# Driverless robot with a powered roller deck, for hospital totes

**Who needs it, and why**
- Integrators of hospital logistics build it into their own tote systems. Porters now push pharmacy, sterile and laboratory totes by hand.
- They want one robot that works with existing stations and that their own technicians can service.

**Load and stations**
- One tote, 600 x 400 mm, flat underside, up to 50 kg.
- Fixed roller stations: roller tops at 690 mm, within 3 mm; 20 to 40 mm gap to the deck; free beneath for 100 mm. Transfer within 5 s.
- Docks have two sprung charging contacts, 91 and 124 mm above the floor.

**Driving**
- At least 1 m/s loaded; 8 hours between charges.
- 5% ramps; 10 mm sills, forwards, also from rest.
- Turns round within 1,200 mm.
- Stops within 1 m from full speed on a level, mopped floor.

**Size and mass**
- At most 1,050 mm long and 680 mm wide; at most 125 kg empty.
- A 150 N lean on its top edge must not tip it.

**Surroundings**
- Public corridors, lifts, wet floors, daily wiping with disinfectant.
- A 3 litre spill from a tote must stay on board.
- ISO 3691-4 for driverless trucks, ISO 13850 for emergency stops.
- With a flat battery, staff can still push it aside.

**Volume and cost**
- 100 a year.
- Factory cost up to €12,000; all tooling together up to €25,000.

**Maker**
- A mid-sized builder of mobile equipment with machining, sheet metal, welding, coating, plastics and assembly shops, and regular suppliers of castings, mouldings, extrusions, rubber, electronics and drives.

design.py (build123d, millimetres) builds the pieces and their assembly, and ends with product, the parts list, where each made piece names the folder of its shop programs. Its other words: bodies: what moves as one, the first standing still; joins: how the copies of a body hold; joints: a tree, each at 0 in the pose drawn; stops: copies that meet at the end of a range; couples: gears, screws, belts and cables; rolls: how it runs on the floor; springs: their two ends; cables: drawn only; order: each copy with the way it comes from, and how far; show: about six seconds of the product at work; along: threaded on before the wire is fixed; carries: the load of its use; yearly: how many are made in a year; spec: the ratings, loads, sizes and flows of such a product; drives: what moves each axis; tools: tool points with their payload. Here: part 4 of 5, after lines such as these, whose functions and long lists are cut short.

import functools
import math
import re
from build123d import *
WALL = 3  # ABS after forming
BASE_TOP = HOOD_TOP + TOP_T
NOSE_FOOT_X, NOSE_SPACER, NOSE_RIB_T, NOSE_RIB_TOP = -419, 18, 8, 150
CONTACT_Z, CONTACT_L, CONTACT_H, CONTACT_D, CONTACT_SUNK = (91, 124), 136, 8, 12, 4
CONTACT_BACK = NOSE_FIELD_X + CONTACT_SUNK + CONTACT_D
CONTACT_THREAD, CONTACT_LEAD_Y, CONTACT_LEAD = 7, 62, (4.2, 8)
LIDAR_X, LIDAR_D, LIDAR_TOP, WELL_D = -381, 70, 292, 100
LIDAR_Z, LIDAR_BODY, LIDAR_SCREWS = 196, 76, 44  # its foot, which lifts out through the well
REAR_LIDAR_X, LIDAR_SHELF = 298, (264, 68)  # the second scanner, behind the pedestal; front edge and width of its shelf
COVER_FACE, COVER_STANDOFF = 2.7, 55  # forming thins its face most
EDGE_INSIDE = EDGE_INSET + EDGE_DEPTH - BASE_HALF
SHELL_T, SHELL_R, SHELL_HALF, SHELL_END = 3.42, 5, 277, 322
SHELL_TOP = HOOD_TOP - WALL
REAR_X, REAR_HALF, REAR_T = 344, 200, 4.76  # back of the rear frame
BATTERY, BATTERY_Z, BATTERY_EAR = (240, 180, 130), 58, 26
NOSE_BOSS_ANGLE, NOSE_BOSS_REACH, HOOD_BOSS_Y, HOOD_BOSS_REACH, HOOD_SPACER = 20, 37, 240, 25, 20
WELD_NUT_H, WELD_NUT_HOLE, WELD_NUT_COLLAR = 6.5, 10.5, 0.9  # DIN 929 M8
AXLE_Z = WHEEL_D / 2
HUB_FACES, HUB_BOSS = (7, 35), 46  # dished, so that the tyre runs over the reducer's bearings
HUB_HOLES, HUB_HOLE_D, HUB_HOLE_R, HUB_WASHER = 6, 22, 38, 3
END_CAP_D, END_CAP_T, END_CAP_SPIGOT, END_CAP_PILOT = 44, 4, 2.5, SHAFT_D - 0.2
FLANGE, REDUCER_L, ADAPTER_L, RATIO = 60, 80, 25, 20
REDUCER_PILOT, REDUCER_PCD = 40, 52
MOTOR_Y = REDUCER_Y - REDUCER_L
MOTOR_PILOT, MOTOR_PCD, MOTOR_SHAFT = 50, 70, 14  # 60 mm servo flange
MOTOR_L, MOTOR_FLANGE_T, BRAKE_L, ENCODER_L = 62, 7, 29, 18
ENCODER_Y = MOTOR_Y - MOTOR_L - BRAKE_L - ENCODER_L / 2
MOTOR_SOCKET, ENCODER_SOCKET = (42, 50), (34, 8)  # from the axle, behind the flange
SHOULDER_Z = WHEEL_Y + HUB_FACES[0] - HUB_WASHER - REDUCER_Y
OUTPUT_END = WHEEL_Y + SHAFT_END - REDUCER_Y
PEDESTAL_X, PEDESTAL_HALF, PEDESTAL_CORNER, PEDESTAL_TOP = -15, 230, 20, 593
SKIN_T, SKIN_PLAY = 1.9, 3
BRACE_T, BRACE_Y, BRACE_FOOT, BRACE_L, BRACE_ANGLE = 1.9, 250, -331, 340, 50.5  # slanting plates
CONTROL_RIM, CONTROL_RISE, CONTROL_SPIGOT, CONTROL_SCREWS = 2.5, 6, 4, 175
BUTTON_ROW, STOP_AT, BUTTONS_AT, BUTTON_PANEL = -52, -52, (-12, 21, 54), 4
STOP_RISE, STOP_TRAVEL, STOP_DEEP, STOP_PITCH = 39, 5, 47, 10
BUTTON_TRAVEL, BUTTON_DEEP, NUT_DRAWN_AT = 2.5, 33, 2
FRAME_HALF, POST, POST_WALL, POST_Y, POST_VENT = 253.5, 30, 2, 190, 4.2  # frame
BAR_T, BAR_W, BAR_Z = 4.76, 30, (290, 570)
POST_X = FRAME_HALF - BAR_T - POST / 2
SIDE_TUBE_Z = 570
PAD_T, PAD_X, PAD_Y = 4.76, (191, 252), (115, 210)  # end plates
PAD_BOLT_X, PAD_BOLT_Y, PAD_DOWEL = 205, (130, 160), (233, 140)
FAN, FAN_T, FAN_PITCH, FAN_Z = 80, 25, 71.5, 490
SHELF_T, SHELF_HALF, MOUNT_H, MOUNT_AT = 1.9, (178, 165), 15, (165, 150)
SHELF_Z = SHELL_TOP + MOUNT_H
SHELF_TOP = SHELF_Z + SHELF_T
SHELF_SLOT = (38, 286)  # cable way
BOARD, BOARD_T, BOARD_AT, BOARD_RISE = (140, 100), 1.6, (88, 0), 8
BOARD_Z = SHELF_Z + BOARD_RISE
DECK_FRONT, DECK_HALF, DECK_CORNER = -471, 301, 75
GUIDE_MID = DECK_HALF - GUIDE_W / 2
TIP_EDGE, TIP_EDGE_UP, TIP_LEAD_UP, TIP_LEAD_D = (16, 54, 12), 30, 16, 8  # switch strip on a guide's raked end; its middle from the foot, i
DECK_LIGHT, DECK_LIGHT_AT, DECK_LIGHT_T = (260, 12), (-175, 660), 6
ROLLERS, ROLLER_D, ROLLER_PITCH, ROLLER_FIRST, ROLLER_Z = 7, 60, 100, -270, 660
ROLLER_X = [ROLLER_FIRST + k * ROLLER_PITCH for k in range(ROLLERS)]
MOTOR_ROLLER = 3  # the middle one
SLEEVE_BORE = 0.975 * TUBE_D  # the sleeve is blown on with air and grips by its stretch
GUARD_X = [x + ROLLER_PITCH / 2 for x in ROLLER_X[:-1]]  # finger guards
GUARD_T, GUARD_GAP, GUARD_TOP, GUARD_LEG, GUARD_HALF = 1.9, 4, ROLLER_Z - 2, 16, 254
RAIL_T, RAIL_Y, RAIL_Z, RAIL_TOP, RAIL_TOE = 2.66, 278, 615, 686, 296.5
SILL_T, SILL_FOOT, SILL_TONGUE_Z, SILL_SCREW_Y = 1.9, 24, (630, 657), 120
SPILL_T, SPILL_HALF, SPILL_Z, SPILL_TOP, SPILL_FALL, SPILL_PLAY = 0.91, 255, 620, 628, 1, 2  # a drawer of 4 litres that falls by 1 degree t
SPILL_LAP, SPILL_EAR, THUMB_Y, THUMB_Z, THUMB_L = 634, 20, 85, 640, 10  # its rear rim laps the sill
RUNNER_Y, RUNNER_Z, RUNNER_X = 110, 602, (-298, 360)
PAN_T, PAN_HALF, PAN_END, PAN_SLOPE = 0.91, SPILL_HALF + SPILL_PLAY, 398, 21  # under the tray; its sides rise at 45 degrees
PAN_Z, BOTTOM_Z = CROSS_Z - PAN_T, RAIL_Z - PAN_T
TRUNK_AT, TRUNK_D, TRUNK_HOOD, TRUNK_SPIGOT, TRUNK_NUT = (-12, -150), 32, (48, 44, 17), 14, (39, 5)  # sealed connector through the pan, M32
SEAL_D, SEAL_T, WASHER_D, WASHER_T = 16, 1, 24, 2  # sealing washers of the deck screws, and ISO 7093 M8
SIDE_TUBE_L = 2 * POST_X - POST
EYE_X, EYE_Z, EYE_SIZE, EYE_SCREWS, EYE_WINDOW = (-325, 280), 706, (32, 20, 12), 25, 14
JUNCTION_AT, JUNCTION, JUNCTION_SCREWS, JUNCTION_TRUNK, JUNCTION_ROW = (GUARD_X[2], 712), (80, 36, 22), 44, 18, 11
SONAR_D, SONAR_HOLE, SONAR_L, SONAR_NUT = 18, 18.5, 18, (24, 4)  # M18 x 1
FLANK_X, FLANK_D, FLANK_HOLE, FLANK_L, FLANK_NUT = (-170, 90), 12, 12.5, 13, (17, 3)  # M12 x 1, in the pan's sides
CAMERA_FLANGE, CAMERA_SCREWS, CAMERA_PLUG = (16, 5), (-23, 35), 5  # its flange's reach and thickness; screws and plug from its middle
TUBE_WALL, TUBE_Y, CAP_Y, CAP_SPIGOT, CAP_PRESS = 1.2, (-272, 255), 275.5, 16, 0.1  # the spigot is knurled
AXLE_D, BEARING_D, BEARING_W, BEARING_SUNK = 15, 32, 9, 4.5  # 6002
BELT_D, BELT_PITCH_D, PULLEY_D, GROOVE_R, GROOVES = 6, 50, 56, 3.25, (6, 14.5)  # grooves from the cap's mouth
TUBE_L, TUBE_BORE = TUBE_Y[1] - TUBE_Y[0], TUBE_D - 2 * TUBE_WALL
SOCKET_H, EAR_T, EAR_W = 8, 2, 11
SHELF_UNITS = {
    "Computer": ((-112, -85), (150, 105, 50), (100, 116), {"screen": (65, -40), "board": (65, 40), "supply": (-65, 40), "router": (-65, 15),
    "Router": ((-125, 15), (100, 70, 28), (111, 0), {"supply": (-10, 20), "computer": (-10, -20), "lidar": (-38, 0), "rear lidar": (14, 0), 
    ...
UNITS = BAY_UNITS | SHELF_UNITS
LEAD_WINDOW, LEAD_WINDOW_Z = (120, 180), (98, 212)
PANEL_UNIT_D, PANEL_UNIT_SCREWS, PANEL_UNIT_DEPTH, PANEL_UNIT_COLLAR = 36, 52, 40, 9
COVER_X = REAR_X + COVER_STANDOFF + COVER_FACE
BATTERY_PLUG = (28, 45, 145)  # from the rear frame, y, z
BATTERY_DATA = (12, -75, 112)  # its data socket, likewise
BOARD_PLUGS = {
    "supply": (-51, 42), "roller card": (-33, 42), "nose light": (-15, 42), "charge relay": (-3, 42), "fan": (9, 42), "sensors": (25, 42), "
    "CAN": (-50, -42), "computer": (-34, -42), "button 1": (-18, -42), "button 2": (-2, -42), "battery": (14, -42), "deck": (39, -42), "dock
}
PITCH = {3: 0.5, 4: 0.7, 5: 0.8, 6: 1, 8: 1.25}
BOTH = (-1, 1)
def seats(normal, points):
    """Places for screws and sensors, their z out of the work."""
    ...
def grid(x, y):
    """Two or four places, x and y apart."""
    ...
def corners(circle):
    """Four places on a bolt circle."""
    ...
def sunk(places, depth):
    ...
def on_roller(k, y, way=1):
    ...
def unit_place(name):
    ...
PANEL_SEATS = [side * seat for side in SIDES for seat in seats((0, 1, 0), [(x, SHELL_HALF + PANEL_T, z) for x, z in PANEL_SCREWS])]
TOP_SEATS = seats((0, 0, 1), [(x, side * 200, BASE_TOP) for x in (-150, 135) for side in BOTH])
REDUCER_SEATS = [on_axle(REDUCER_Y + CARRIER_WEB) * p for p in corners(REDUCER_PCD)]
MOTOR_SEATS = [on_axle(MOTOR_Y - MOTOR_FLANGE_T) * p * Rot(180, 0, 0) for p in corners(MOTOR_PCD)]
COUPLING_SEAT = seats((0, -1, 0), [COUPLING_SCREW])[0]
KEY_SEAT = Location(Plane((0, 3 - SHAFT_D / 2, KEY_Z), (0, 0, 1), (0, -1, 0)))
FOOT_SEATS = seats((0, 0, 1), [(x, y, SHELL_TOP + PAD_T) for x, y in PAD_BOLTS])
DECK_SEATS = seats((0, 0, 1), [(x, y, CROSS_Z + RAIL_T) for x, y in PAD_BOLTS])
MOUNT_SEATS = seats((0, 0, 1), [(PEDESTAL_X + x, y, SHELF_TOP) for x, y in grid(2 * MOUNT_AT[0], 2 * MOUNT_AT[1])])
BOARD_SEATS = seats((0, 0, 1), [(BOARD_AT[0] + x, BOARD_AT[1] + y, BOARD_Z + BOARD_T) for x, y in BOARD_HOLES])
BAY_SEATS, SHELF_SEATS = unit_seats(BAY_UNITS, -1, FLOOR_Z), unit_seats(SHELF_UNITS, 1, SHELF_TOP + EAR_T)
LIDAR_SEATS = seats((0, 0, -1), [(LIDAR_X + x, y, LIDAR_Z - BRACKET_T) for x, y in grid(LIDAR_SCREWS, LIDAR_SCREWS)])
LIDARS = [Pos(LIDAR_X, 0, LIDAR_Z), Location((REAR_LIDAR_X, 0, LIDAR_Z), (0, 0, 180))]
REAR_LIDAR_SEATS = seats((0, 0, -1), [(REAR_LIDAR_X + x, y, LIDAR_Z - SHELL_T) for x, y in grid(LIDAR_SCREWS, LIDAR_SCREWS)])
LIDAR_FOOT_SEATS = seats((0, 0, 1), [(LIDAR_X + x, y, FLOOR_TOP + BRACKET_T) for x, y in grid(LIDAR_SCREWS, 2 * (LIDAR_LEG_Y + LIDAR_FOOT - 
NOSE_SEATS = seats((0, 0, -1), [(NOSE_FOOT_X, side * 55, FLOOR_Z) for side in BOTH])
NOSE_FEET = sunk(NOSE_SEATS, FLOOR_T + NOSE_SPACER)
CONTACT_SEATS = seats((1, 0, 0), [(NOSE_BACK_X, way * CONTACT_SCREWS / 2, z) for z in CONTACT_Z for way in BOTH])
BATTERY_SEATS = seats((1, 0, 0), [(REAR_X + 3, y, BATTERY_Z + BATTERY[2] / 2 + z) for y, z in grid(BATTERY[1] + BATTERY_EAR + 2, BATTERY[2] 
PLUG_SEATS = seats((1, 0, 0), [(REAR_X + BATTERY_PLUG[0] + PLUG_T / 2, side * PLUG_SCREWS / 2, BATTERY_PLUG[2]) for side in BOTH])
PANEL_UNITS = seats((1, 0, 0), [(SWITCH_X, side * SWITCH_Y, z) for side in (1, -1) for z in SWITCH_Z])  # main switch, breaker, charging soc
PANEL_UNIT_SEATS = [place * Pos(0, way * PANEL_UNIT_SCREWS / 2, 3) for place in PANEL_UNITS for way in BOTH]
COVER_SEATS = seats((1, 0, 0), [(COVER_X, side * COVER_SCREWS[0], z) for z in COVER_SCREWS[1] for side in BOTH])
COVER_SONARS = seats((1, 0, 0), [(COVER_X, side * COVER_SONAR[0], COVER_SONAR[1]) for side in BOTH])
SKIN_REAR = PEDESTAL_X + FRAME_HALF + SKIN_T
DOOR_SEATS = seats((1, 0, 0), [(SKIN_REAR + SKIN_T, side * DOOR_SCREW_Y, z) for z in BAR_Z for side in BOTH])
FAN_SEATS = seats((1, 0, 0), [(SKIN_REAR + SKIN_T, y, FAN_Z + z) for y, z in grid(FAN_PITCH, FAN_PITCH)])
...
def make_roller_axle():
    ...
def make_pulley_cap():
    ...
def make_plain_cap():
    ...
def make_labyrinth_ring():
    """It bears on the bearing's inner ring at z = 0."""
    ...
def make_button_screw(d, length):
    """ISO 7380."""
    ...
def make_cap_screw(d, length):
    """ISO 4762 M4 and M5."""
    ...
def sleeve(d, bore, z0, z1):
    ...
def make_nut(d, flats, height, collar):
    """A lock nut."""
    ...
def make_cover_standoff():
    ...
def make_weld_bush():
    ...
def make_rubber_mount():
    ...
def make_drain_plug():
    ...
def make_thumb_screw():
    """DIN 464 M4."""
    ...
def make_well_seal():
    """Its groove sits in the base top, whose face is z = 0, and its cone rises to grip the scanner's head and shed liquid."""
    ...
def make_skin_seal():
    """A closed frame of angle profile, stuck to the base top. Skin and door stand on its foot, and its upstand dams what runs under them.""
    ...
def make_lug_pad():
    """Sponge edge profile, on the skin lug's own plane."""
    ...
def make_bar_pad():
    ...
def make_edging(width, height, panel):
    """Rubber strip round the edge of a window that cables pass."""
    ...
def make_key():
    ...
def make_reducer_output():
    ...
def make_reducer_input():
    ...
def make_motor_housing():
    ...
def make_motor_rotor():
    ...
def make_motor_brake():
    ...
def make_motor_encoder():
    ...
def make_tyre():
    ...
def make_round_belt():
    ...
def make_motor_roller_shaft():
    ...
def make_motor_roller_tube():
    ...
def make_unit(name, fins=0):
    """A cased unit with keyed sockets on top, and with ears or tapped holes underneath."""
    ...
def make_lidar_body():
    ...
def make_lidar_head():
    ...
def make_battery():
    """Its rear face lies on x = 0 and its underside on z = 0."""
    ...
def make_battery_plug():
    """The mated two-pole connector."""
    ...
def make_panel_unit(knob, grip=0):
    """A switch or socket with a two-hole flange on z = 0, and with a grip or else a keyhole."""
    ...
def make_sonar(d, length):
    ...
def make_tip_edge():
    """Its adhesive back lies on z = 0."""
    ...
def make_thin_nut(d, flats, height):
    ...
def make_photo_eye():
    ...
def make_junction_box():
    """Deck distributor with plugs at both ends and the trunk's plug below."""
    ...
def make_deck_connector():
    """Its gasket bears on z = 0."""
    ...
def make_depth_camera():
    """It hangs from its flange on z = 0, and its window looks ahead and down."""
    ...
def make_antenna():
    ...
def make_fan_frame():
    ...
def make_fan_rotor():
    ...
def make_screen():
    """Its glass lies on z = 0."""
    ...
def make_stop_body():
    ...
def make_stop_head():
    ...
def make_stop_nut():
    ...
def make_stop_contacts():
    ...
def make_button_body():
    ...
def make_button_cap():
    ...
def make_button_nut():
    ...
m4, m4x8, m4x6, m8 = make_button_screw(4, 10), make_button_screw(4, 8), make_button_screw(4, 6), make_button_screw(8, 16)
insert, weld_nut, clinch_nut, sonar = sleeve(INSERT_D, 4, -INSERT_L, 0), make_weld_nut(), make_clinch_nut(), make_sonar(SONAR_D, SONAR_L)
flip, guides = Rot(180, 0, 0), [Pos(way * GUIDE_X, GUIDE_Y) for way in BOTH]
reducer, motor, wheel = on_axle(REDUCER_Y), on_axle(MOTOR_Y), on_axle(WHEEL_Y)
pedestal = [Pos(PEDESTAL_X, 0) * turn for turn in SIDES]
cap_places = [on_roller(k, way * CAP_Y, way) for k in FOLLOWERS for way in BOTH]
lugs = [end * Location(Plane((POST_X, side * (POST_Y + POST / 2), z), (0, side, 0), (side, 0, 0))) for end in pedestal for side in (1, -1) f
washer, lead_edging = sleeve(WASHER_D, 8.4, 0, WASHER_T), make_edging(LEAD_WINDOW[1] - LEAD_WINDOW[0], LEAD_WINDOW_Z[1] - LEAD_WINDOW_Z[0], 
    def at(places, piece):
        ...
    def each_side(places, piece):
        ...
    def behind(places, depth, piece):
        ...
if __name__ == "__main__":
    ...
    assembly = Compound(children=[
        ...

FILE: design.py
        *each_side([reducer * Pos(0, 0, z) for z in (-11, -22)], sleeve(37, 20, 0, 9)),  # Reducer bearing
        *each_side([reducer], sleeve(30, 19, -2, 3)),  # Reducer seal
        *each_side([reducer], make_reducer_output()),  # Reducer output
        *each_side([reducer], make_reducer_input()),  # Reducer input
        *each_side([reducer * COUPLING_SEAT], make_cap_screw(4, 10)),  # Coupling screw
        *each_side(REDUCER_SEATS, make_cap_screw(5, 20)),  # Reducer screw
        *each_side([motor], make_motor_housing()),  # Motor housing
        *each_side([motor], sleeve(54, 31, -48, -14)),  # Motor stator
        *each_side([motor], sleeve(32, 15, -9, 0)),  # Motor front bearing
        *each_side([motor], sleeve(22, 8, -60, -53)),  # Motor rear bearing
        *each_side([motor], make_motor_rotor()),  # Motor rotor
        *each_side([motor * Pos(0, 0, -MOTOR_L)], make_motor_brake()),  # Motor brake
        *each_side([motor * Pos(0, 0, -MOTOR_L - BRAKE_L)], make_motor_encoder()),  # Motor encoder
        *each_side(MOTOR_SEATS, make_cap_screw(5, 16)),  # Motor screw
        *each_side([reducer * Pos(0, 0, SHOULDER_Z)], sleeve(30, 17, 0, HUB_WASHER)),  # Hub washer
        *each_side([wheel * Rot(0, 0, -90)], make_wheel_hub()),  # Wheel hub
        *each_side([wheel], make_tyre()),  # Tyre
        *each_side([wheel * KEY_SEAT], make_key()),  # Key
        *each_side([wheel * Pos(0, 0, HUB_FACES[1])], make_wheel_end_cap()),  # Wheel end cap
        *each_side([wheel * Pos(0, 0, HUB_FACES[1] + END_CAP_T)], make_button_screw(6, 20)),  # Wheel screw
        # Electrics of the base
        unit_place("Servo drive") * make_unit("Servo drive", 7),  # Servo drive-1
        *at([unit_place(f"Contactor-{k}") for k in (1, 2, 3)], make_unit("Contactor-1")),  # Contactor
        unit_place("Fuse block") * make_unit("Fuse block"),  # Fuse block-1
        unit_place("Tap fuse holder") * make_unit("Tap fuse holder"),  # Tap fuse holder-1
        unit_place("Loudspeaker") * make_unit("Loudspeaker"),  # Loudspeaker-1
        unit_place("Brake battery") * make_unit("Brake battery"),  # Brake battery-1
        *at(BAY_SEATS, m4),  # Bay screw
        Location() * make_lidar_bracket(),  # Lidar bracket-1
        *at(LIDAR_FOOT_SEATS, m4x8),  # Bracket screw
        *at(LIDARS, make_lidar_body()),  # Lidar body
        *at(LIDARS, make_lidar_head()),  # Lidar head
        Pos(LIDAR_X, 0, LIDAR_TOP) * make_lidar_cap(),  # Lidar cap-1
        *at(LIDAR_SEATS + REAR_LIDAR_SEATS, m4),  # Lidar screw
        Location() * make_nose_plate(),  # Nose plate-1
        *at(seats((1, 0, 0), [(CONTACT_BACK, 0, z) for z in CONTACT_Z]), make_charging_contact()),  # Charging contact
        *at(CONTACT_SEATS, m4),  # Contact screw
        *at(NOSE_FEET, insert),  # Nose insert
        *at(NOSE_FEET, sleeve(10, 4.3, 0, NOSE_SPACER)),  # Nose spacer
        *at(NOSE_SEATS, make_button_screw(4, 30)),  # Nose screw
        *at(seats((1, 0, 0), [(REAR_X - REAR_T, side * sum(LEAD_WINDOW) / 2, sum(LEAD_WINDOW_Z) / 2) for side in BOTH]), lead_edging),  # Lead edging
        Pos(REAR_X, 0, BATTERY_Z) * make_battery(),  # Battery-1
        Pos(REAR_X + BATTERY_PLUG[0], 0, BATTERY_PLUG[2]) * make_battery_plug(),  # Battery plug-1
        *at(PLUG_SEATS, make_button_screw(4, 25)),  # Plug screw
        *at(BATTERY_SEATS, m4x8),  # Battery screw
        PANEL_UNITS[0] * make_panel_unit(34, 13),  # Disconnect switch-1
        PANEL_UNITS[1] * make_panel_unit(20, 6),  # Breaker-1
        PANEL_UNITS[2] * make_panel_unit(32, 8),  # Charging socket-1
        PANEL_UNITS[3] * make_panel_unit(19),  # Brake release switch-1
        *at(PANEL_UNIT_SEATS, m4x8),  # Switch screw
        # Covers of the base
        Location() * make_hood(),  # Hood-1
        Location() * make_left_hood_side(),  # Left hood side-1
        Location() * make_right_hood_side(),  # Right hood side-1
        Location() * make_nose_light(),  # Nose light-1
        *at(NOSE_BOSSES, make_nose_boss()),  # Nose boss
        *at(HOOD_BOSSES, make_hood_boss()),  # Hood boss
        *at([boss * flip for boss in NOSE_BOSSES + HOOD_BOSSES], insert),  # Hood insert
        *at(NOSE_BOSSES + HOOD_BOSSES, sleeve(10, 4.3, -HOOD_SPACER, 0)),  # Hood spacer
        *at(HOOD_BOSS_SEATS, make_button_screw(4, 30)),  # Hood screw
        Location() * make_base_top(),  # Base top-1
        *at(TOP_SEATS, make_button_screw(4, 12)),  # Top screw
        *at([Pos(x, 0, BASE_TOP) for x in (LIDAR_X, REAR_LIDAR_X)], make_well_seal()),  # Well seal

        Location() * make_skin_seal(),  # Skin seal-1
        *each_side([Location((0, SHELL_HALF, 0), (90, 180, 0))], make_side_panel()),  # Side panel
        *at(PANEL_SEATS, m4),  # Panel screw
        *at(sunk(COVER_SEATS, COVER_X - REAR_X), make_cover_standoff()),  # Cover standoff
        Location() * make_rear_cover(),  # Rear cover-1
        *at(COVER_SEATS, m4),  # Cover screw
        *at(COVER_SONARS + SILL_SENSORS[:2], sonar),  # Ultrasonic sensor
        *at(sunk(COVER_SONARS, COVER_FACE) + sunk(SILL_SENSORS, SILL_T), make_thin_nut(SONAR_D, *SONAR_NUT)),  # Sensor nut
        # Pedestal
        *at([end * Pos(0, 0, z) * turn for z in (SHELL_TOP + PAD_T / 2, PAN_Z - PAD_T / 2) for end in pedestal for turn in (Location(), flip)], make_end_plate()),  # End plate
        *at([end * Pos(POST_X, side * POST_Y, SHELL_TOP + PAD_T) * Rot(0, 0, 180) for end in pedestal for side in (1, -1)], make_post()),  # Post
        *at([end * Location((-SIDE_TUBE_L / 2, POST_Y, SIDE_TUBE_Z), (0, 90, 0)) for end in pedestal], make_side_tube()),  # Side tube
        *at([end * seat for end in pedestal for seat in seats((1, 0, 0), [(FRAME_HALF - BAR_T, 0, z) for z in BAR_Z])], make_tie_bar()),  # Tie bar
        *at(lugs, make_skin_lug()),  # Skin lug
        *at(lugs, make_lug_pad()),  # Lug pad
        *at(seats((-1, 0, 0), [(PEDESTAL_X - FRAME_HALF, 0, z) for z in BAR_Z]), make_bar_pad()),  # Bar pad
        *behind(DECK_SEATS, RAIL_T + PAN_T + PAD_T, weld_nut),  # Frame weld nut
        *at(FOOT_SEATS, m8),  # Foot screw
        *at(sunk(MOUNT_SEATS, SHELF_TOP - SHELL_TOP), make_rubber_mount()),  # Rubber mount
        Location() * make_shelf(),  # Shelf-1
        *behind(SHELF_SEATS, EAR_T + SHELF_T, clinch_nut),  # Shelf nut
        Pos(PEDESTAL_X, 0, SHELF_Z) * make_edging(*SHELF_SLOT, SHELF_T),  # Shelf edging-1
        *at(MOUNT_SEATS, m4x6),  # Mount screw
        unit_place("Computer") * make_unit("Computer", 13),  # Computer-1
        unit_place("Router") * make_unit("Router"),  # Router-1
        unit_place("Converter") * make_unit("Converter", 5),  # Converter-1
        unit_place("Safety controller") * make_unit("Safety controller"),  # Safety controller-1
        unit_place("Roller card") * make_unit("Roller card"),  # Roller card-1
        *at(SHELF_SEATS, m4x6),  # Shelf screw
        *at(sunk(BOARD_SEATS, BOARD_T + BOARD_RISE), sleeve(4.2, 3, 0, BOARD_RISE)),  # Board standoff
        Pos(*BOARD_AT, BOARD_Z) * make_interface_board(),  # Interface board-1
        *at(BOARD_SEATS, make_button_screw(3, 8)),  # Board screw
        Location() * make_pedestal_skin(),  # Pedestal skin-1
        Location() * make_left_slanting_plate(),  # Left slanting plate-1
        Location() * make_right_slanting_plate(),  # Right slanting plate-1
        *at(sunk(BRACE_SEATS, SKIN_T), make_weld_bush()),  # Weld bush
        *at(BRACE_SEATS, m4),  # Plate screw
        *behind(CONTROL_SEATS, CONTROL_RIM + BRACE_T, clinch_nut),  # Control nut
        CONTROL * make_control_plate(),  # Control plate-1
        *at(CONTROL_SEATS, m4x8),  # Control screw
        SCREEN_PLACE * make_screen_gasket(),  # Screen gasket-1
        SCREEN_PLACE * make_screen(),  # Screen-1
        *at(SCREEN_SEATS, make_button_screw(3, 8)),  # Screen screw
        *at(STOP_PLACES, make_stop_body()),  # Stop button body
        *at(STOP_PLACES, make_stop_head()),  # Stop button head
        *at([place * Pos(0, 0, NUT_DRAWN_AT - panel) for place, panel in zip(STOP_PLACES, STOP_PANELS)], make_stop_nut()),  # Stop button nut
        *at(STOP_PLACES, make_stop_contacts()),  # Stop button contacts
        *at(BUTTON_PLACES, make_button_body()),  # Push button
        *at(BUTTON_PLACES, make_button_cap()),  # Push button cap
        *at(sunk(BUTTON_PLACES, BUTTON_PANEL - NUT_DRAWN_AT), make_button_nut()),  # Push button nut
        Location() * make_pedestal_door(),  # Pedestal door-1
        *at(DOOR_SEATS, m4x8),  # Door screw
        seats((-1, 0, 0), [(SKIN_REAR, 0, FAN_Z)])[0] * make_fan_frame(),  # Fan frame-1
        seats((-1, 0, 0), [(SKIN_REAR, 0, FAN_Z)])[0] * make_fan_rotor(),  # Fan rotor-1
        *at(FAN_SEATS, m4x6),  # Fan screw
        # Deck
        Location() * make_left_rail(),  # Left rail-1
        Location() * make_right_rail(),  # Right rail-1
        *at([Pos(PEDESTAL_X + way * PAD_BOLT_X, 0) for way in BOTH], make_cross_member()),  # Cross member
        *at([Pos(0, side * RUNNER_Y) for side in BOTH], make_tray_runner()),  # Tray runner
        Location() * make_front_sill(),  # Front sill-1
        Location() * make_rear_sill(),  # Rear sill-1
        Location() * make_front_stop(),  # Front stop-1
        *behind(sunk(SILL_SEATS, PAN_T) + sunk(THUMB_SEATS, SPILL_T), SILL_T, clinch_nut),  # Sill nut
        *behind(CAMERA_HOLES, PAN_T + RAIL_T, clinch_nut),  # Camera nut
        Location() * make_deck_pan(),  # Deck pan-1
        Location() * make_spill_tray(),  # Spill tray-1
        *at(THUMB_SEATS, make_thumb_screw()),  # Thumb screw
        Location() * make_deck_bottom(),  # Deck bottom-1
        *at(SILL_SEATS, m4x6),  # Tray screw
        CAMERA_PLACE * make_depth_camera(),  # Depth camera-1
        *at(sunk(CAMERA_HOLES, -CAMERA_FLANGE[1]), make_button_screw(4, 12)),  # Camera screw
        *at(FLANK_SENSORS, make_sonar(FLANK_D, FLANK_L)),  # Flank sensor
        *at(sunk(FLANK_SENSORS, PAN_T), make_thin_nut(FLANK_D, *FLANK_NUT)),  # Flank nut
        DRAIN_PLACE * make_drain_plug(),  # Drain plug-1
        TRUNK_PLACE * make_deck_connector(),  # Deck connector-1
        Pos(*TRUNK_AT, PAN_Z) * make_thin_nut(TRUNK_D, *TRUNK_NUT),  # Connector nut-1
        *at(DECK_SEATS, sleeve(SEAL_D, 8.4, 0, SEAL_T)),  # Deck washer
        *at(sunk(DECK_SEATS, -SEAL_T), m8),  # Deck screw
        *at([on_roller(k, TUBE_Y[0]) for k in FOLLOWERS], make_roller_tube()),  # Roller tube
        *at([on_roller(k, TUBE_Y[0]) for k in FOLLOWERS], sleeve(ROLLER_D, SLEEVE_BORE, 0, TUBE_L)),  # Roller sleeve
        *at(cap_places[0::2], make_plain_cap()),  # Plain cap
        *at(cap_places[1::2], make_pulley_cap()),  # Pulley cap
        *at(sunk(cap_places, BEARING_SUNK + BEARING_W), sleeve(BEARING_D, 20.5, 0, BEARING_W)),  # Bearing outer ring
        *at(sunk(cap_places, BEARING_SUNK + BEARING_W), sleeve(20.4, AXLE_D, 0, BEARING_W)),  # Bearing inner ring
        *at(sunk(cap_places, BEARING_SUNK), make_labyrinth_ring()),  # Labyrinth ring
        *at([on_roller(k, 0) for k in FOLLOWERS], make_roller_axle()),  # Roller axle
        on_roller(MOTOR_ROLLER, 0) * make_motor_roller_shaft(),  # Motor roller shaft-1
        on_roller(MOTOR_ROLLER, 0) * make_motor_roller_tube(),  # Motor roller tube-1
        *at(AXLE_SEATS, washer),  # Axle washer
        *at(sunk(AXLE_SEATS, -WASHER_T), m8),  # Axle screw
        *at([Pos(x, 0) for x in GUARD_X], make_finger_guard()),  # Finger guard
        *behind(GUARD_SEATS, RAIL_T + GUARD_T, clinch_nut),  # Guard nut
        *at(GUARD_SEATS, m4x8),  # Guard screw
        *at([on_roller(k, CAP_Y - GROOVES[k % 2]) * Pos(ROLLER_PITCH / 2, 0) for k in range(ROLLERS - 1)], make_round_belt()),  # Round belt
        *at(EYE_PLACES, make_photo_eye()),  # Photo eye
        *at(EYE_SEATS, make_button_screw(3, 20)),  # Eye screw
        JUNCTION_PLACE * make_junction_box(),  # Junction box-1
        *at(JUNCTION_SEATS, make_button_screw(3, 30)),  # Junction screw
        *behind(sunk(EYE_SEATS, EYE_SIZE[2]) + sunk(JUNCTION_SEATS, JUNCTION[2]), RAIL_T, make_nut(3, 5.5, 2.4, 1.6)),  # Rail nut
        SILL_SENSORS[2] * sonar,  # Station link-1
        *at(ANTENNAS, make_antenna()),  # Antenna
        Location() * make_deck_front(),  # Deck front-1
        Pos(0, -GUIDE_MID) * make_left_guide(),  # Left guide-1
        Pos(0, GUIDE_MID) * make_right_guide(),  # Right guide-1
        Pos(0, -GUIDE_MID) * make_left_lining(),  # Left lining-1
        Pos(0, GUIDE_MID) * make_right_lining(),  # Right lining-1
        *at(SADDLES, make_guide_saddle()),  # Guide saddle
        *at(TIP_SADDLES, make_tip_saddle()),  # Tip saddle
        *at(TIP_PLACES, make_tip_edge()),  # Tip safety edge
        *at([Pos(0, side * (DECK_HALF - DECK_LIGHT_T / 2)) for side in BOTH], make_deck_light()),  # Deck light
        *at(DECK_BOSSES, make_deck_boss()),  # Deck boss
        *at([foot * flip for foot in SADDLE_FEET + DECK_BOSSES], insert),  # Deck insert
        *at(DECK_BOSS_SEATS, m4),  # Guide screw
    ])


# ---------------------------------------------------------------- Cables


def plug(unit, name):
    _, size, _, sockets = UNITS[unit]
    return (unit_place(unit) * Pos(*sockets[name], size[2] + SOCKET_H)).position


def board_plug(name):
    return Vector(*BOARD_AT, BOARD_Z + BOARD_T) + Vector(*BOARD_PLUGS[name])


def junction(way, row):
    return point(JUNCTION_PLACE, way * (JUNCTION[0] / 2 + SOCKET_H), row * JUNCTION_ROW, JUNCTION[2] / 2)


def point(place, x, y, z):
    return (place * Pos(x, y, z)).position


def battery(side, z):
    return Vector(REAR_X + BATTERY_PLUG[0], side * (BATTERY_PLUG[1] + 15), BATTERY_PLUG[2] + z)


def terminal(unit, side):
    return point(PANEL_UNITS[unit], side * 9, 0, -PANEL_UNIT_DEPTH)


def encoder(side, way):
    return Vector(way * ENCODER_SOCKET[1], side * ENCODER_Y, AXLE_Z + ENCODER_SOCKET[0])


def scanner(k, side):
    return point(LIDARS[k], LIDAR_BODY / 2 + 8, side * 12, 16)


def deck_light(side):
    return Vector(DECK_LIGHT_AT[0], side * (DECK_HALF - DECK_LIGHT_T), DECK_LIGHT_AT[1] + DECK_LIGHT[1] / 2 - 1)


def spigot(x, y):
    return point(TRUNK_PLACE, x, y, -TRUNK_SPIGOT)


def sensor(place, x=0, y=0):
    return point(place, x, y, -SONAR_L)


def trunk_hood(x, y, z):
    return point(TRUNK_PLACE, x * TRUNK_HOOD[0] / 2, y * TRUNK_HOOD[1] / 2, z)


def flank(k):
    return point(FLANK_SENSORS[k], (-1) ** k * FLANK_D / 2, 0, 4 - FLANK_L)


def tip(k, way):
    return point(TIP_PLACES[k], 0, TIP_LEAD_UP + way * 2, -WALL - 1)


def stop_terminal(place, block, way=0):
    """Two contact blocks go to the safety controller, and the third lies in the brake release."""
    return point(place, block * STOP_PITCH, way * 12, -STOP_DEEP)


def lead(d, finish, start, moves, end, first="frame"):
    """A cable, its corners rounded to 3.5 diameters. A move names the coordinates that change; one without a number takes the end's."""
    end, turns = tuple(Vector(end)), [Vector(start)]
    for move in moves.split():
        to = dict(zip("xyz", turns[-1]))
        to |= {axis: float(value) if value else end["xyz".index(axis)] for axis, value in re.findall(r"([xyz])([-\d.]*)", move)}
        turns.append(Vector(*to.values()))
    ways = [(b - a).normalized() for a, b in zip(turns, turns[1:])]
    stations = [(turns[0], ways[0])]
    for corner, a, b in zip(turns[1:], ways, ways[1:]):
        half = math.radians(a.get_angle(b) / 2)
        reach, bow = 3.5 * d * math.tan(half), 3.5 * d * (1 / math.cos(half) - 1)
        stations += [(corner - a * reach, a), (corner + (b - a).normalized() * bow, (a + b).normalized()), (corner + b * reach, b)]
    stations.append((turns[-1], ways[-1]))
    return {"d": d, "finish": finish, "through": [[first if k == 0 else "frame", list(p), list(way)] for k, (p, way) in enumerate(stations)]}


RED, BLACK, GREY, ORANGE, YELLOW, GREEN = (colour + " plastic" for colour in ("red", "black", "grey", "orange", "yellow", "green"))

# Rails
#   battery   25.6 V, 32 A   pack, disconnect switch, breaker, fuse block; 6 mm2 cores
#   drives    25.6 V, 30 A   fuse block, contactors 1 and 2 in series, servo drive (inrush limited), and through its 5 A fuse to the roller card (1 mm2)
#   charge    29.2 V, 25 A   nose contacts, tap fuse holder, contactor 3 and a 40 A fuse (6 mm2), or the rear socket (20 A, 2 x 4 mm2) and a 30 A fuse;
#                            then the breaker and the disconnect switch
#   dock taps 29.2 V, 5.5 A  tap fuse holder, on the bars' side of contactor 3: 7.5 A fuse to the converter (1 mm2), 1 A fuse to the board's sense input
#   logic     24 V, 6 A      converter, fed by the fuse block or by the dock, so that a flat pack still charges; it feeds computer, router,
#                            safety controller, interface board, the servo drive's logic and the brake battery, and stays on in a stop
#   release   24 V, 0.6 A    brake battery, worked by the key switch, through a contact of each stop button; it opens both wheel brakes for an hour,
#                            with the pack flat or switched off; the key comes out only with the brakes shut, and any stop button shuts them
#   board     5 V and 3.3 V, 0.5 A   regulators on the interface board
# Loads and inputs
#   wheel motors, 11 A, 20 A peak, and their brakes, 0.3 A   servo drive, one orange 3 x 1.5 + 2 x 0.34 mm2 cable each
#   wheel encoders                                           servo drive, one green cable each; safety controller, one yellow cable each
#   motor roller, 2.5 A, 4 A peak, Hall sensors and brake    roller card, black cable through the deck connector
#   three stop buttons, safety edges, both lidars            safety controller, two channels in each yellow cable
#   four flank sensors, both tip edges                       safety controller, yellow cables through the deck connector
#   third push button (reset), socket's pilot, release switch   safety controller; no drive while a charger is plugged in or the brakes are released
#   contactors 1 and 2 with mirror contacts, drive enable    safety controller
#   contactor 3, fan, nose light, two buttons, rear sensors  interface board, one cable each
#   voltage on the bars                                      interface board, sense lead; it closes contactor 3 on a charger, and opens it when the current ends
#   state of charge, current and temperature of the pack     interface board, CAN
#   deck lights, sill sensors, station link      junction box, trunk to the interface board
#   screen, loudspeaker, depth camera                        computer, the camera through the deck connector;  lidar data and antennas: router
# Stops and limits
#   A lidar field stops the robot on the motors at 0.9 m/s2, which the tyres hold on a mopped floor (friction 0.2), with power kept on. Stop buttons and edges do the same,
#   then drop enable and contactors and wait for the reset; the brakes close at rest (stop category 1). On a power failure they give 213 N, which keeps the castors down.
#   The safety controller picks the fields from the encoders' speed and direction. With 50 ms to react, it allows
#     1.18 m/s ahead: stop in 830, or in 1800 down a wet 5% ramp, field 2000
#     0.14 m/s in reverse: stop in 18, or in 32 down a wet 5% ramp, within the bumper's overtravel
#     0.05 m/s over the last 100 to a station or the charger, with the field cut back and the drives held to 100 N: stop in 4, within the overtravel of nose and tip edges
#     turning only while the flank sensors, which look out and down into the wedges between the scans, find the 230 that the deck sweeps free
#   The camera looks ahead from 19 degrees up to 59 down: it sees a table top 1000 high until 1100 before the nose, and the floor under the scan.
#   Sills to 10 mm are taken square-on, nose first, also from rest: fully loaded, the front castors ask 390 N, and the tyres give 440 N at friction 0.6.
#   On wet ramps the fleet lowers the speed, and holds the start to 0.1 m/s2.
# The cables are tied into looms every 150 mm and at each edging; ties, mating plugs and ring lugs are left out
cables = [
    # Battery, drives and charging
    lead(5.5, RED, battery(1, 4), "y130 x278 yz x", terminal(0, -1)),
    lead(5.5, RED, terminal(0, 1), "x279 yz x", terminal(1, 1)),
    lead(5.5, RED, terminal(1, -1), "x269 y140z171 x y z", plug("Fuse block", "plus")),
    lead(5.5, BLACK, battery(1, -4), "y130 x171 y136z185 x y z", plug("Fuse block", "minus")),
    lead(5.5, RED, plug("Fuse block", "drives"), "z123 xy z", plug("Contactor-1", "in")),
    lead(5.5, RED, plug("Contactor-1", "out"), "z123 x z", plug("Contactor-2", "in")),
    lead(5.5, RED, plug("Contactor-2", "out"), "z123 y z", plug("Servo drive", "plus")),
    lead(5.5, BLACK, plug("Fuse block", "drives minus"), "z128 y x z", plug("Servo drive", "minus")),
    lead(5.5, RED, (CONTACT_BACK, CONTACT_LEAD_Y, CONTACT_Z[1]), "x-314 x-267z160 xy z", plug("Tap fuse holder", "bars")),
    lead(5.5, RED, plug("Tap fuse holder", "contactor"), "z138 x-235y165 y20 xy z", plug("Contactor-3", "out")),
    lead(5.5, RED, plug("Contactor-3", "in"), "z161 xy z", plug("Fuse block", "charge plus")),
    lead(5.5, BLACK, (CONTACT_BACK, CONTACT_LEAD_Y, CONTACT_Z[0]), "x-250 z157 xy z", plug("Fuse block", "charge minus")),
    lead(9, BLACK, terminal(2, 1), "x215 y-90z199 y70 y141z208 x y z", plug("Fuse block", "socket")),
    # Brake release and interlocks
    lead(4, YELLOW, terminal(2, -1), "x318 z x", terminal(3, -1)),
    lead(4, YELLOW, terminal(3, 1), "x120 y-120z200 x-3 z358 xy z", plug("Safety controller", "inhibit")),
    lead(4, BLACK, terminal(3, 0), "x200 xy z", plug("Brake battery", "switch")),
    lead(4, BLACK, plug("Brake battery", "brakes"), "z160 y-119 x-21 z409 xy-173 z y", stop_terminal(LEFT_STOP, 1, 1)),
    lead(4, BLACK, stop_terminal(LEFT_STOP, 1, -1), "y-150 xzy150 y", stop_terminal(RIGHT_STOP, 1, -1)),
    lead(4, BLACK, stop_terminal(RIGHT_STOP, 1, 1), "y180 x160y x", stop_terminal(REAR_STOP, 1, -1)),
    lead(4, BLACK, stop_terminal(REAR_STOP, 1, 1), "x170 x124z417 x-23y59 z196 x-97y x z", plug("Servo drive", "brake release")),
    # Wheel motors and encoders, in loops that follow the suspension
    lead(7, ORANGE, (0, MOTOR_SOCKET[1] - MOTOR_Y, AXLE_Z + MOTOR_SOCKET[0]), "z185 x z", plug("Servo drive", "left motor"), "left suspension"),
    lead(7, ORANGE, (0, MOTOR_Y - MOTOR_SOCKET[1], AXLE_Z + MOTOR_SOCKET[0]), "z185 x z", plug("Servo drive", "right motor"), "right suspension"),
    lead(5, GREEN, encoder(-1, -1), "z175 x z", plug("Servo drive", "left encoder"), "left suspension"),
    lead(5, GREEN, encoder(1, -1), "z175 x z", plug("Servo drive", "right encoder"), "right suspension"),
    lead(5, YELLOW, encoder(-1, 1), "z170 x55 z222 x-28 z360 xy z", plug("Safety controller", "left encoder"), "left suspension"),
    lead(5, YELLOW, encoder(1, 1), "z170 x55 z220 x-3 z368 xy z", plug("Safety controller", "right encoder"), "right suspension"),
    # Deck; all its leads end in the sealed connector
    lead(8, GREY, point(JUNCTION_PLACE, JUNCTION_TRUNK, JUNCTION[1] / 2 + SOCKET_H, JUNCTION[2] / 2), "z xy-200 y", trunk_hood(0, -1, 6)),
    lead(5, BLACK, (ROLLER_X[MOTOR_ROLLER], -267, ROLLER_Z - 17), "z xy-200 y", trunk_hood(0.6, -1, 8)),
    lead(3.5, GREY, junction(-1, -1), "x-82 x-100z x", point(EYE_PLACES[0], EYE_SIZE[0] / 2, -3, 11)),
    lead(3.5, GREY, junction(1, 0), "x45 x65z x", point(EYE_PLACES[1], -EYE_SIZE[0] / 2, -3, 11)),
    lead(3, GREY, junction(-1, 0), "x-80 x-98z703 x y-292 z678 yz", deck_light(-1)),
    lead(3, GREY, junction(-1, 1), "x-78 x-96z696 x-286 x-402z652 y266 z696 x y292 z676 yz", deck_light(1)),
    lead(3.5, GREY, junction(1, 1), "x236 x256z690 x299 x318z698 x338 x369z675 z y x", sensor(SILL_SENSORS[0], -4)),
    lead(3.5, GREY, sensor(SILL_SENSORS[0], 4), "x369 y x", sensor(SILL_SENSORS[2], -4)),
    lead(3.5, GREY, sensor(SILL_SENSORS[2], 4), "x369 y x", sensor(SILL_SENSORS[1], -4)),
    lead(3, YELLOW, junction(1, -1), "x305 x364z684 x382z672 xyz", tip(0, 1)),
    lead(3, YELLOW, tip(0, -1), "x396z662 x377z655 y x396z662 xz", tip(1, -1)),
    lead(3.5, YELLOW, flank(0), "x-140 x-110y-245z x y", trunk_hood(-0.6, -1, 8)),
    lead(3.5, YELLOW, flank(1), "x70 x50y-240z y x", trunk_hood(1, 0, 8)),
    lead(3.5, YELLOW, flank(2), "x-140 x-110y235z x y", trunk_hood(-0.6, 1, 3)),
    lead(3.5, YELLOW, flank(3), "x70 x40y235z x y", trunk_hood(0.6, 1, 3)),
    lead(3, BLACK, point(ANTENNAS[0], 0, -13, 20), "y-190 x-415 x-360y-271z622 x-302 x-284z615 x-270 x-245y-246 x-190 x-110yz x", trunk_hood(-1, -0.6, 8)),
    lead(5, BLACK, point(CAMERA_PLACE, CAMERA_PLUG, 0, SOCKET_H), "z643 x-345y-265z622 x-302 x-284z615 x-272 x-247y-240 x-191 x-112yz x", trunk_hood(-1, 0, 8)),
    lead(3, BLACK, point(ANTENNAS[1], 0, -13, 20), "y30 x-335 y-259z622 x-302 x-284z615 x-275 x-250y-234 x-192 x-114yz x", trunk_hood(-1, 0.6, 8)),
    lead(8, GREY, spigot(0, 9), "z420 y x z", board_plug("deck")),
    lead(5, BLACK, spigot(10, 3), "z404 y x z", plug("Roller card", "motor")),
    lead(6, YELLOW, spigot(6, -9), "z397 xy z", plug("Safety controller", "deck")),
    lead(5, BLACK, spigot(-6, -10), "z497 xy z", plug("Computer", "camera")),
    lead(3, BLACK, spigot(-12, -2), "z462 y x z", plug("Router", "antenna 1")),
    lead(3, BLACK, spigot(-9, 6), "z484 y x z", plug("Router", "antenna 2")),
    # From the base up to the shelf
    lead(6, BLACK, plug("Fuse block", "converter"), "z150 x-222 y z320 x z", plug("Converter", "in")),
    lead(6, BLACK, plug("Servo drive", "roller card"), "z179 y x-14 z315 x z", plug("Roller card", "supply")),
    lead(4, YELLOW, plug("Servo drive", "enable"), "z169 x-13 z345 xy z", plug("Safety controller", "enable")),
    lead(4, YELLOW, plug("Contactor-1", "coil"), "z158 y77 x-23 y z349 x z", plug("Safety controller", "contactor 1")),
    lead(4, YELLOW, plug("Contactor-2", "coil"), "z156 y65 x-27 y z357 x z", plug("Safety controller", "contactor 2")),
    lead(4, YELLOW, (-215, EDGE_INSIDE, 46), "y-250 z170 y x-13 z345 x z", plug("Safety controller", "front edge")),
    lead(4, YELLOW, (130, EDGE_INSIDE, 46), "y-245 z215 y x-3 z345 x z", plug("Safety controller", "rear edge")),
    lead(5, YELLOW, scanner(0, -1), "x-131 y-48 x-25 z354 xy z", plug("Safety controller", "lidar")),
    lead(5, YELLOW, scanner(1, 1), "x150 y-55 x-3 z364 xy z", plug("Safety controller", "rear lidar")),
    lead(5, GREEN, scanner(0, 1), "x-250 z316 xy z", plug("Router", "lidar")),
    lead(5, GREEN, scanner(1, -1), "x-25 z325 xy z", plug("Router", "rear lidar")),
    lead(4, GREY, (REAR_X + BATTERY_DATA[0], *BATTERY_DATA[1:]), "x372 y-126z150 x150 z210 x-18 y-8 z300 xy z", board_plug("battery")),
    lead(4, BLACK, plug("Tap fuse holder", "converter"), "z135 x-221y48 z317 xy z", plug("Converter", "dock")),
    lead(3, GREY, plug("Tap fuse holder", "sense"), "z178 x-114y131 x-13 z327 xy z", board_plug("dock")),
    lead(4, BLACK, plug("Converter", "drive"), "z320 x-27y49 z164 xy z", plug("Servo drive", "logic")),
    lead(4, BLACK, plug("Converter", "brake battery"), "z385 x-22y-136 z200 x95 xy z", plug("Brake battery", "supply")),
    lead(4, GREY, plug("Servo drive", "CAN"), "z204 x-27 z300 xy z", board_plug("CAN")),
    lead(3, GREY, plug("Contactor-3", "coil"), "z198 y74 x-23 z301 x y z", board_plug("charge relay")),
    lead(3, GREY, light_lead()[0].position, "x-434 y52 x-263 y64z205 x-9 z300 x y z", board_plug("nose light")),
    lead(3, GREY, plug("Loudspeaker", "in"), "z134 y-87 x-218 z332 xy z", plug("Computer", "loudspeaker")),
    lead(3, GREY, sensor(COVER_SONARS[1], -4), "x362 y x", sensor(COVER_SONARS[0], 4)),
    lead(3, GREY, sensor(COVER_SONARS[0], -4), "x362 y-137z204 x82 z232 x-8 y0 z301 xy z", board_plug("sensors")),
    # Logic supply and data on the shelf
    lead(4, BLACK, plug("Converter", "computer"), "z335 xy z", plug("Computer", "supply")),
    lead(4, BLACK, plug("Converter", "router"), "z313 xy z", plug("Router", "supply")),
    lead(4, BLACK, plug("Converter", "board"), "z317 x y z", board_plug("supply")),
    lead(4, BLACK, plug("Converter", "safety"), "z345 x y z", plug("Safety controller", "supply")),
    lead(5, GREEN, plug("Computer", "router"), "z338 x y z", plug("Router", "computer")),
    lead(4, GREY, plug("Computer", "board"), "z347 xy z", board_plug("computer")),
    lead(4, GREY, plug("Safety controller", "board"), "z345 xy z", board_plug("safety")),
    lead(4, GREY, plug("Roller card", "board"), "z307 xy z", board_plug("roller card")),
    # Stop buttons, control plate and fan
    lead(5, YELLOW, stop_terminal(LEFT_STOP, -0.4), "y-173 z350 x y z", plug("Safety controller", "left stop")),
    lead(5, YELLOW, stop_terminal(RIGHT_STOP, -0.4), "y167 z376 xy z", plug("Safety controller", "right stop")),
    lead(5, YELLOW, stop_terminal(REAR_STOP, -0.4), "x y z", plug("Safety controller", "rear stop")),
    lead(3.5, GREY, point(BUTTON_PLACES[0], 0, 0, -BUTTON_DEEP), "y-191 z383 x y z", board_plug("button 1")),
    lead(3.5, GREY, point(BUTTON_PLACES[1], 0, 0, -BUTTON_DEEP), "y-205 z370 xy z", board_plug("button 2")),
    lead(3.5, YELLOW, point(BUTTON_PLACES[2], 0, 0, -BUTTON_DEEP), "y-200 z365 xy z", plug("Safety controller", "reset")),
    lead(5, BLACK, point(SCREEN_PLACE, -30, 0, -24), "y-178 x z377 y z", plug("Computer", "screen")),
    lead(3, GREY, (SKIN_REAR - FAN_T / 2, 0, FAN_Z - FAN / 2), "z380 y x z", board_plug("fan")),
    # The shelf is earthed to the frame across its rubber mounts
    lead(3, GREEN, point(MOUNT_SEATS[3], 0, 0, 2), "z276 xy z", point(FOOT_SEATS[6], 0, 0, 4)),
]

# ---------------------------------------------------------------- Product


def copies(name, count, first=1):
    return [f"{name}-{k}" for k in range(first, first + count)]


def made(name, material, finish, **more):
    return {name: {"folder": name.lower().replace(" ", "_"), "material": material, "finish": finish, **more}}


def bought(name, sold_as, material, finish, grams, **more):
    return {name: {"bought": sold_as, "material": material, "finish": finish, "grams": grams, **more}}


def standard(size, *names, **more):
    return {name: {"bought": size, **more} for name in names}


def screws(size, *uses):
    return standard("ISO7380 " + size, *[use + " screw" for use in uses], finish="stainless steel")


def threads(places, d, length, male=False, pitch=None):
    return [{"male": male, "d": d, "pitch": pitch or PITCH[d], "from": list(p.position), "to": list((p * Pos(0, 0, -length)).position)} for p in places]

def unit(name, sold_as, finish, grams, like=None):
    holes = seats((0, 0, -1), [(x, y, 0) for x, y in grid(*UNITS[like or name][2])])
    return bought(name, sold_as, "aluminium", finish, grams, **({} if name in SHELF_UNITS else {"threads": threads(holes, 4, 10)}))


def rubber(name, sold_as, grams):
    return bought(name, sold_as, "rubber", "black rubber", grams)


WHITE, WHITE_PAINT, FRAME_PAINT, TEAL, LAGGING = "#e4e6ec plastic", "#e4e6ec paint", "#2a2b2e paint", "#2fe0dc plastic", "#a4a5a9 plastic"
STEEL, SHEET_ALU, ALU = "mild steel S235", "aluminium 5052-H32", "aluminium 6061-T6"
REDUCER = "planetary reducer 60, two stages, 20:1, shaft 16"
MOTOR = "brushless servo motor 60, 24 V 200 W, 0.64 N m, 3000 rpm, with 0.4 N m brake and two-channel safety encoder"
ROLLER_DRIVE = "motor roller 60, polyurethane lagged, 24 V 50 W, geared 30:1, Hall sensors, spring-applied 4 N m brake, two belt grooves"
CASTOR = "swivel castor, top plate 77 x 67, 75 x 25 polyurethane, 75 kg"
FRONT_CASTOR = "swivel castor, top plate 77 x 67, 100 x 25 polyurethane, 90 kg"
STOP_BUTTON = "emergency stop button 22 mm, 40 mm head, twist release, 3 NC"
PUSH_BUTTON = "panel push button 16 mm, momentary, flush, 3 A, lit 24 V"
LIDAR, PACK = "safety laser scanner, 270 degrees, IP65, 24 V 4 W", "battery pack LiFePO4 25.6 V 40 Ah, with protection circuit, thermistor, charge counter on CAN, 60 A fuse and two-pole plug"
AXIAL_FAN = "axial fan 80 x 80 x 25, 24 V 2 W, 64 m3/h, with M4 inserts"
WELD_NUT_THREAD = threads([Pos(0, 0, WELD_NUT_H)], 8, WELD_NUT_H + WELD_NUT_COLLAR)

pieces = {
    **made("Floor", STEEL, FRAME_PAINT), **made("Chassis shell", STEEL, FRAME_PAINT), **made("Bulkhead", STEEL, FRAME_PAINT),
    **made("Castor bridge", STEEL, FRAME_PAINT), **made("Battery tray", STEEL, FRAME_PAINT), **made("Rear frame", STEEL, FRAME_PAINT),
    **made("Front castor bridge", STEEL, FRAME_PAINT), **made("Switch bracket", STEEL, FRAME_PAINT), **made("Lidar shelf", STEEL, FRAME_PAINT),
    **made("Front splash ring", "PVC", "dark grey plastic"), **made("Splash ring", "PVC", "dark grey plastic"),
    **made("Lidar bracket", STEEL, FRAME_PAINT), **made("Lidar cap", "PA12", "#c9cacd paint"),
    **made("Top bracket", ALU, "aluminium"), **made("Wheel bracket", ALU, "aluminium"),
    **made("Guide shaft", "hardened shaft steel", "chrome"),
    **made("Suspension spring", "spring steel", "blackened steel"), **made("Bump stop", "rubber NR", "black rubber"),
    **made("Wheel hub", ALU, "aluminium"), **made("Wheel end cap", ALU, "aluminium"),
    **made("Hood", "ABS", WHITE), **made("Rear cover", "ABS V0", WHITE), **made("Side panel", "ABS", "#7d808b plastic"),
    **made("Left hood side", "ABS", WHITE), **made("Right hood side", "ABS", WHITE), **made("Nose boss", "ABS", WHITE),
    **made("Base top", SHEET_ALU, "#a9aaad paint"), **made("Hood boss", "ABS", WHITE), **made("Deck boss", "ABS", WHITE),
    **made("Nose plate", "PA12", "#cdcfd4 paint"), **made("Charging contact", "copper", "black nickel"),
    **made("End plate", STEEL, FRAME_PAINT), **made("Post", STEEL, FRAME_PAINT), **made("Side tube", STEEL, FRAME_PAINT), **made("Tie bar", STEEL, FRAME_PAINT),
    **made("Skin lug", STEEL, FRAME_PAINT),
    **made("Shelf", SHEET_ALU, "aluminium"), **made("Interface board", "FR4", "green"),
    **made("Pedestal skin", SHEET_ALU, "#6c707a paint"), **made("Pedestal door", SHEET_ALU, "#6c707a paint"),
    **made("Left slanting plate", SHEET_ALU, WHITE_PAINT), **made("Right slanting plate", SHEET_ALU, WHITE_PAINT),
    **made("Control plate", ALU, "#d9dbe0 paint"), **made("Screen gasket", "rubber EPDM", "black rubber"),
    **{k: v for name in ("Left rail", "Right rail", "Cross member", "Tray runner", "Front sill", "Rear sill", "Front stop") for k, v in made(name, STEEL, "#9b9c9f paint").items()},
    **made("Spill tray", "stainless steel 304", "stainless steel"), **made("Finger guard", SHEET_ALU, "aluminium"),
    **made("Deck pan", SHEET_ALU, "aluminium"), **made("Deck bottom", SHEET_ALU, "aluminium"),
    **made("Roller tube", "stainless steel 304", "stainless steel"), **made("Roller axle", "free-cutting steel 11SMnPb30", "zinc steel"),
    **made("Pulley cap", "acetal (POM)", "black plastic"), **made("Plain cap", "acetal (POM)", "black plastic"), **made("Labyrinth ring", "acetal (POM)", "white plastic"),
    **made("Deck front", "ABS", WHITE_PAINT), **made("Left guide", "ABS", WHITE_PAINT), **made("Right guide", "ABS", WHITE_PAINT),
    **made("Left lining", "ABS", WHITE_PAINT), **made("Right lining", "ABS", WHITE_PAINT), **made("Guide saddle", "ABS", WHITE), **made("Tip saddle", "ABS", WHITE),
    # Every screw without a lock nut is set with medium-strength thread locker; in ABS with a patch, since the liquid cracks it.
    **screws("M4x10", "Bay", "Lidar", "Contact", "Panel", "Cover", "Plate", "Guide"), **screws("M4x8", "Bracket", "Battery", "Switch", "Control", "Door", "Guard"),
    **screws("M4x6", "Mount", "Fan", "Shelf", "Tray"), **screws("M4x12", "Top", "Camera"), **screws("M4x25", "Plug"), **screws("M4x30", "Hood", "Nose"),
    **screws("M3x8", "Board", "Screen"), **screws("M3x20", "Eye"), **screws("M3x30", "Junction"),
    **screws("M8x16", "Module", "Shaft", "Foot", "Deck", "Axle"), **screws("M8x12", "Castor"), **screws("M6x20", "Wheel"), **standard("ISO10511 M3", "Rail nut"),
    **standard("ISO4762 M5x20", "Reducer screw"), **standard("ISO4762 M5x16", "Motor screw"), **standard("ISO4762 M4x10", "Coupling screw"), **standard("ISO7040 M8", "Droop nut"), **standard("ISO7089 M16", "Hub washer"),
    **standard("ISO2338 6x8", "Pedestal dowel"), **standard("ISO2338 6x16", "Module dowel"),
    **standard("INSERT M4x8", "Nose insert", "Hood insert", "Deck insert"), **standard("CLINCH M4", "Chassis clinch nut", "Shelf nut", "Control nut", "Sill nut", "Guard nut", "Camera nut"), **standard("STANDOFF M3x8", "Board standoff"),
    **standard("BEARING 6002", "Bearing outer ring", "Bearing inner ring"),
    **bought("Chassis weld nut", "weld nut DIN 929 M8", STEEL, FRAME_PAINT, 6, threads=WELD_NUT_THREAD),
    **bought("Frame weld nut", "weld nut DIN 929 M8", STEEL, FRAME_PAINT, 6, threads=WELD_NUT_THREAD),
    **bought("Weld bush", "tapped weld stud M4 x 18, aluminium, ISO 13918 IT", SHEET_ALU, "aluminium", 2, threads=threads([Location()], 4, 12)),
    **bought("Droop washer", "large or penny washer ISO7093 M8, 24 x 2, zinc steel", "steel", "zinc steel", 6),
    **bought("Axle washer", "large or penny washer ISO7093 M8, 24 x 2, zinc steel", "steel", "zinc steel", 6),
    **bought("Deck washer", "bonded sealing washer M8, 16 x 1, stainless steel with an EPDM lip", "stainless steel 304", "stainless steel", 1),
    **bought("Hood spacer", "spacer sleeve 10 x 4.3 x 20, aluminium", "aluminium", "aluminium", 3.5),
    **bought("Nose spacer", "spacer sleeve 10 x 4.3 x 18, aluminium", "aluminium", "aluminium", 3),
    **bought("Cover standoff", "hexagon standoff M4 x 55, male-female, 7 across flats", "brass", "nickel", 19,
             threads=threads([Location()], 4, 6, True) + threads([Pos(0, 0, COVER_STANDOFF)], 4, 10)),
    **bought("Rubber mount", "rubber buffer mount 15 x 15 M4, stud 10 mm and tapped hole", "steel and rubber", "black rubber", 8,
             threads=threads([Location()], 4, 10, True) + threads([Pos(0, 0, MOUNT_H)], 4, 5)),
    **rubber("Drain plug", "rubber drain plug with pull tab, for a 20 mm hole, 1 mm panel", 3), **rubber("Lead edging", "rubber edging strip for 5 mm sheet, cut 325 long", 5),
    **rubber("Well seal", "conical rubber grommet, EPDM, for a 100 mm hole, 2 mm panel and a 70 mm pipe", 16),
    **bought("Skin seal", "self-adhesive angle profile of closed-cell EPDM sponge, 14 high, ordered as a frame with bonded corners", "foam", "black rubber", 45),
    **bought("Thumb screw", "knurled thumb screw DIN 464 M4 x 10, stainless steel", "stainless steel 304", "stainless steel", 9, threads=threads([Location()], 4, THUMB_L, True)),
    **bought("Lug pad", "sponge rubber edge profile for 5 mm plate, cut 22 long", "foam", "black rubber", 0.5),
    **bought("Bar pad", "self-adhesive foam tape 20 x 4, cut 240 long", "foam", "black rubber", 3),
    **rubber("Side edging", "rubber edging strip for 3.5 mm sheet, cut 500 long", 7), **rubber("Middle edging", "rubber edging strip for 3.5 mm sheet, cut 595 long", 8),
    **rubber("Riser edging", "rubber edging strip for 3.5 mm sheet, cut 535 long", 7), **rubber("Shelf edging", "rubber edging strip for 2 mm sheet, cut 620 long", 7),
    **bought("Castor plate", CASTOR, "zinc steel", "zinc steel", 153), **bought("Castor fork", CASTOR, "zinc steel", "zinc steel", 194),
    **bought("Castor wheel", CASTOR, "rubber", "grey", 87),
    **bought("Front castor plate", FRONT_CASTOR, "zinc steel", "zinc steel", 153), **bought("Front castor fork", FRONT_CASTOR, "zinc steel", "zinc steel", 215),
    **bought("Front castor wheel", FRONT_CASTOR, "rubber", "grey", 155),
    **bought("Front safety edge", "safety edge, clip-on rubber switch strip, two channels, 1350 long, 27 overtravel at the nose, ordered to shape with vulcanised corners", "rubber EPDM", "black rubber", 560),
    **bought("Rear safety edge", "safety bumper, clip-on rubber switch profile, two channels, 35 overtravel, ordered to shape with vulcanised corners", "rubber EPDM", "black rubber", 650),
    **bought("Tip safety edge", "miniature safety edge 16 x 12, self-adhesive, two channels, 6 overtravel, 54 long", "rubber EPDM", WHITE, 8),
    **bought("Ball bush", "linear ball bush 16 x 28 x 70, long, 1230 N", "bearing steel", "ground steel", 145),
    **bought("Reducer housing", REDUCER, "steel", "blackened steel", 700, threads=threads(corners(REDUCER_PCD), 5, 11)
             + threads([Pos(0, 0, -REDUCER_L) * p * Rot(180, 0, 0) for p in corners(MOTOR_PCD)], 5, 12)),
    **bought("Reducer bearing", REDUCER, "bearing steel", "ground steel", 36), **bought("Reducer seal", REDUCER, "rubber NBR", "black rubber", 4),
    **bought("Reducer output", REDUCER, "steel", "ground steel", 360, threads=threads([Pos(0, 0, OUTPUT_END)], 6, 16)),
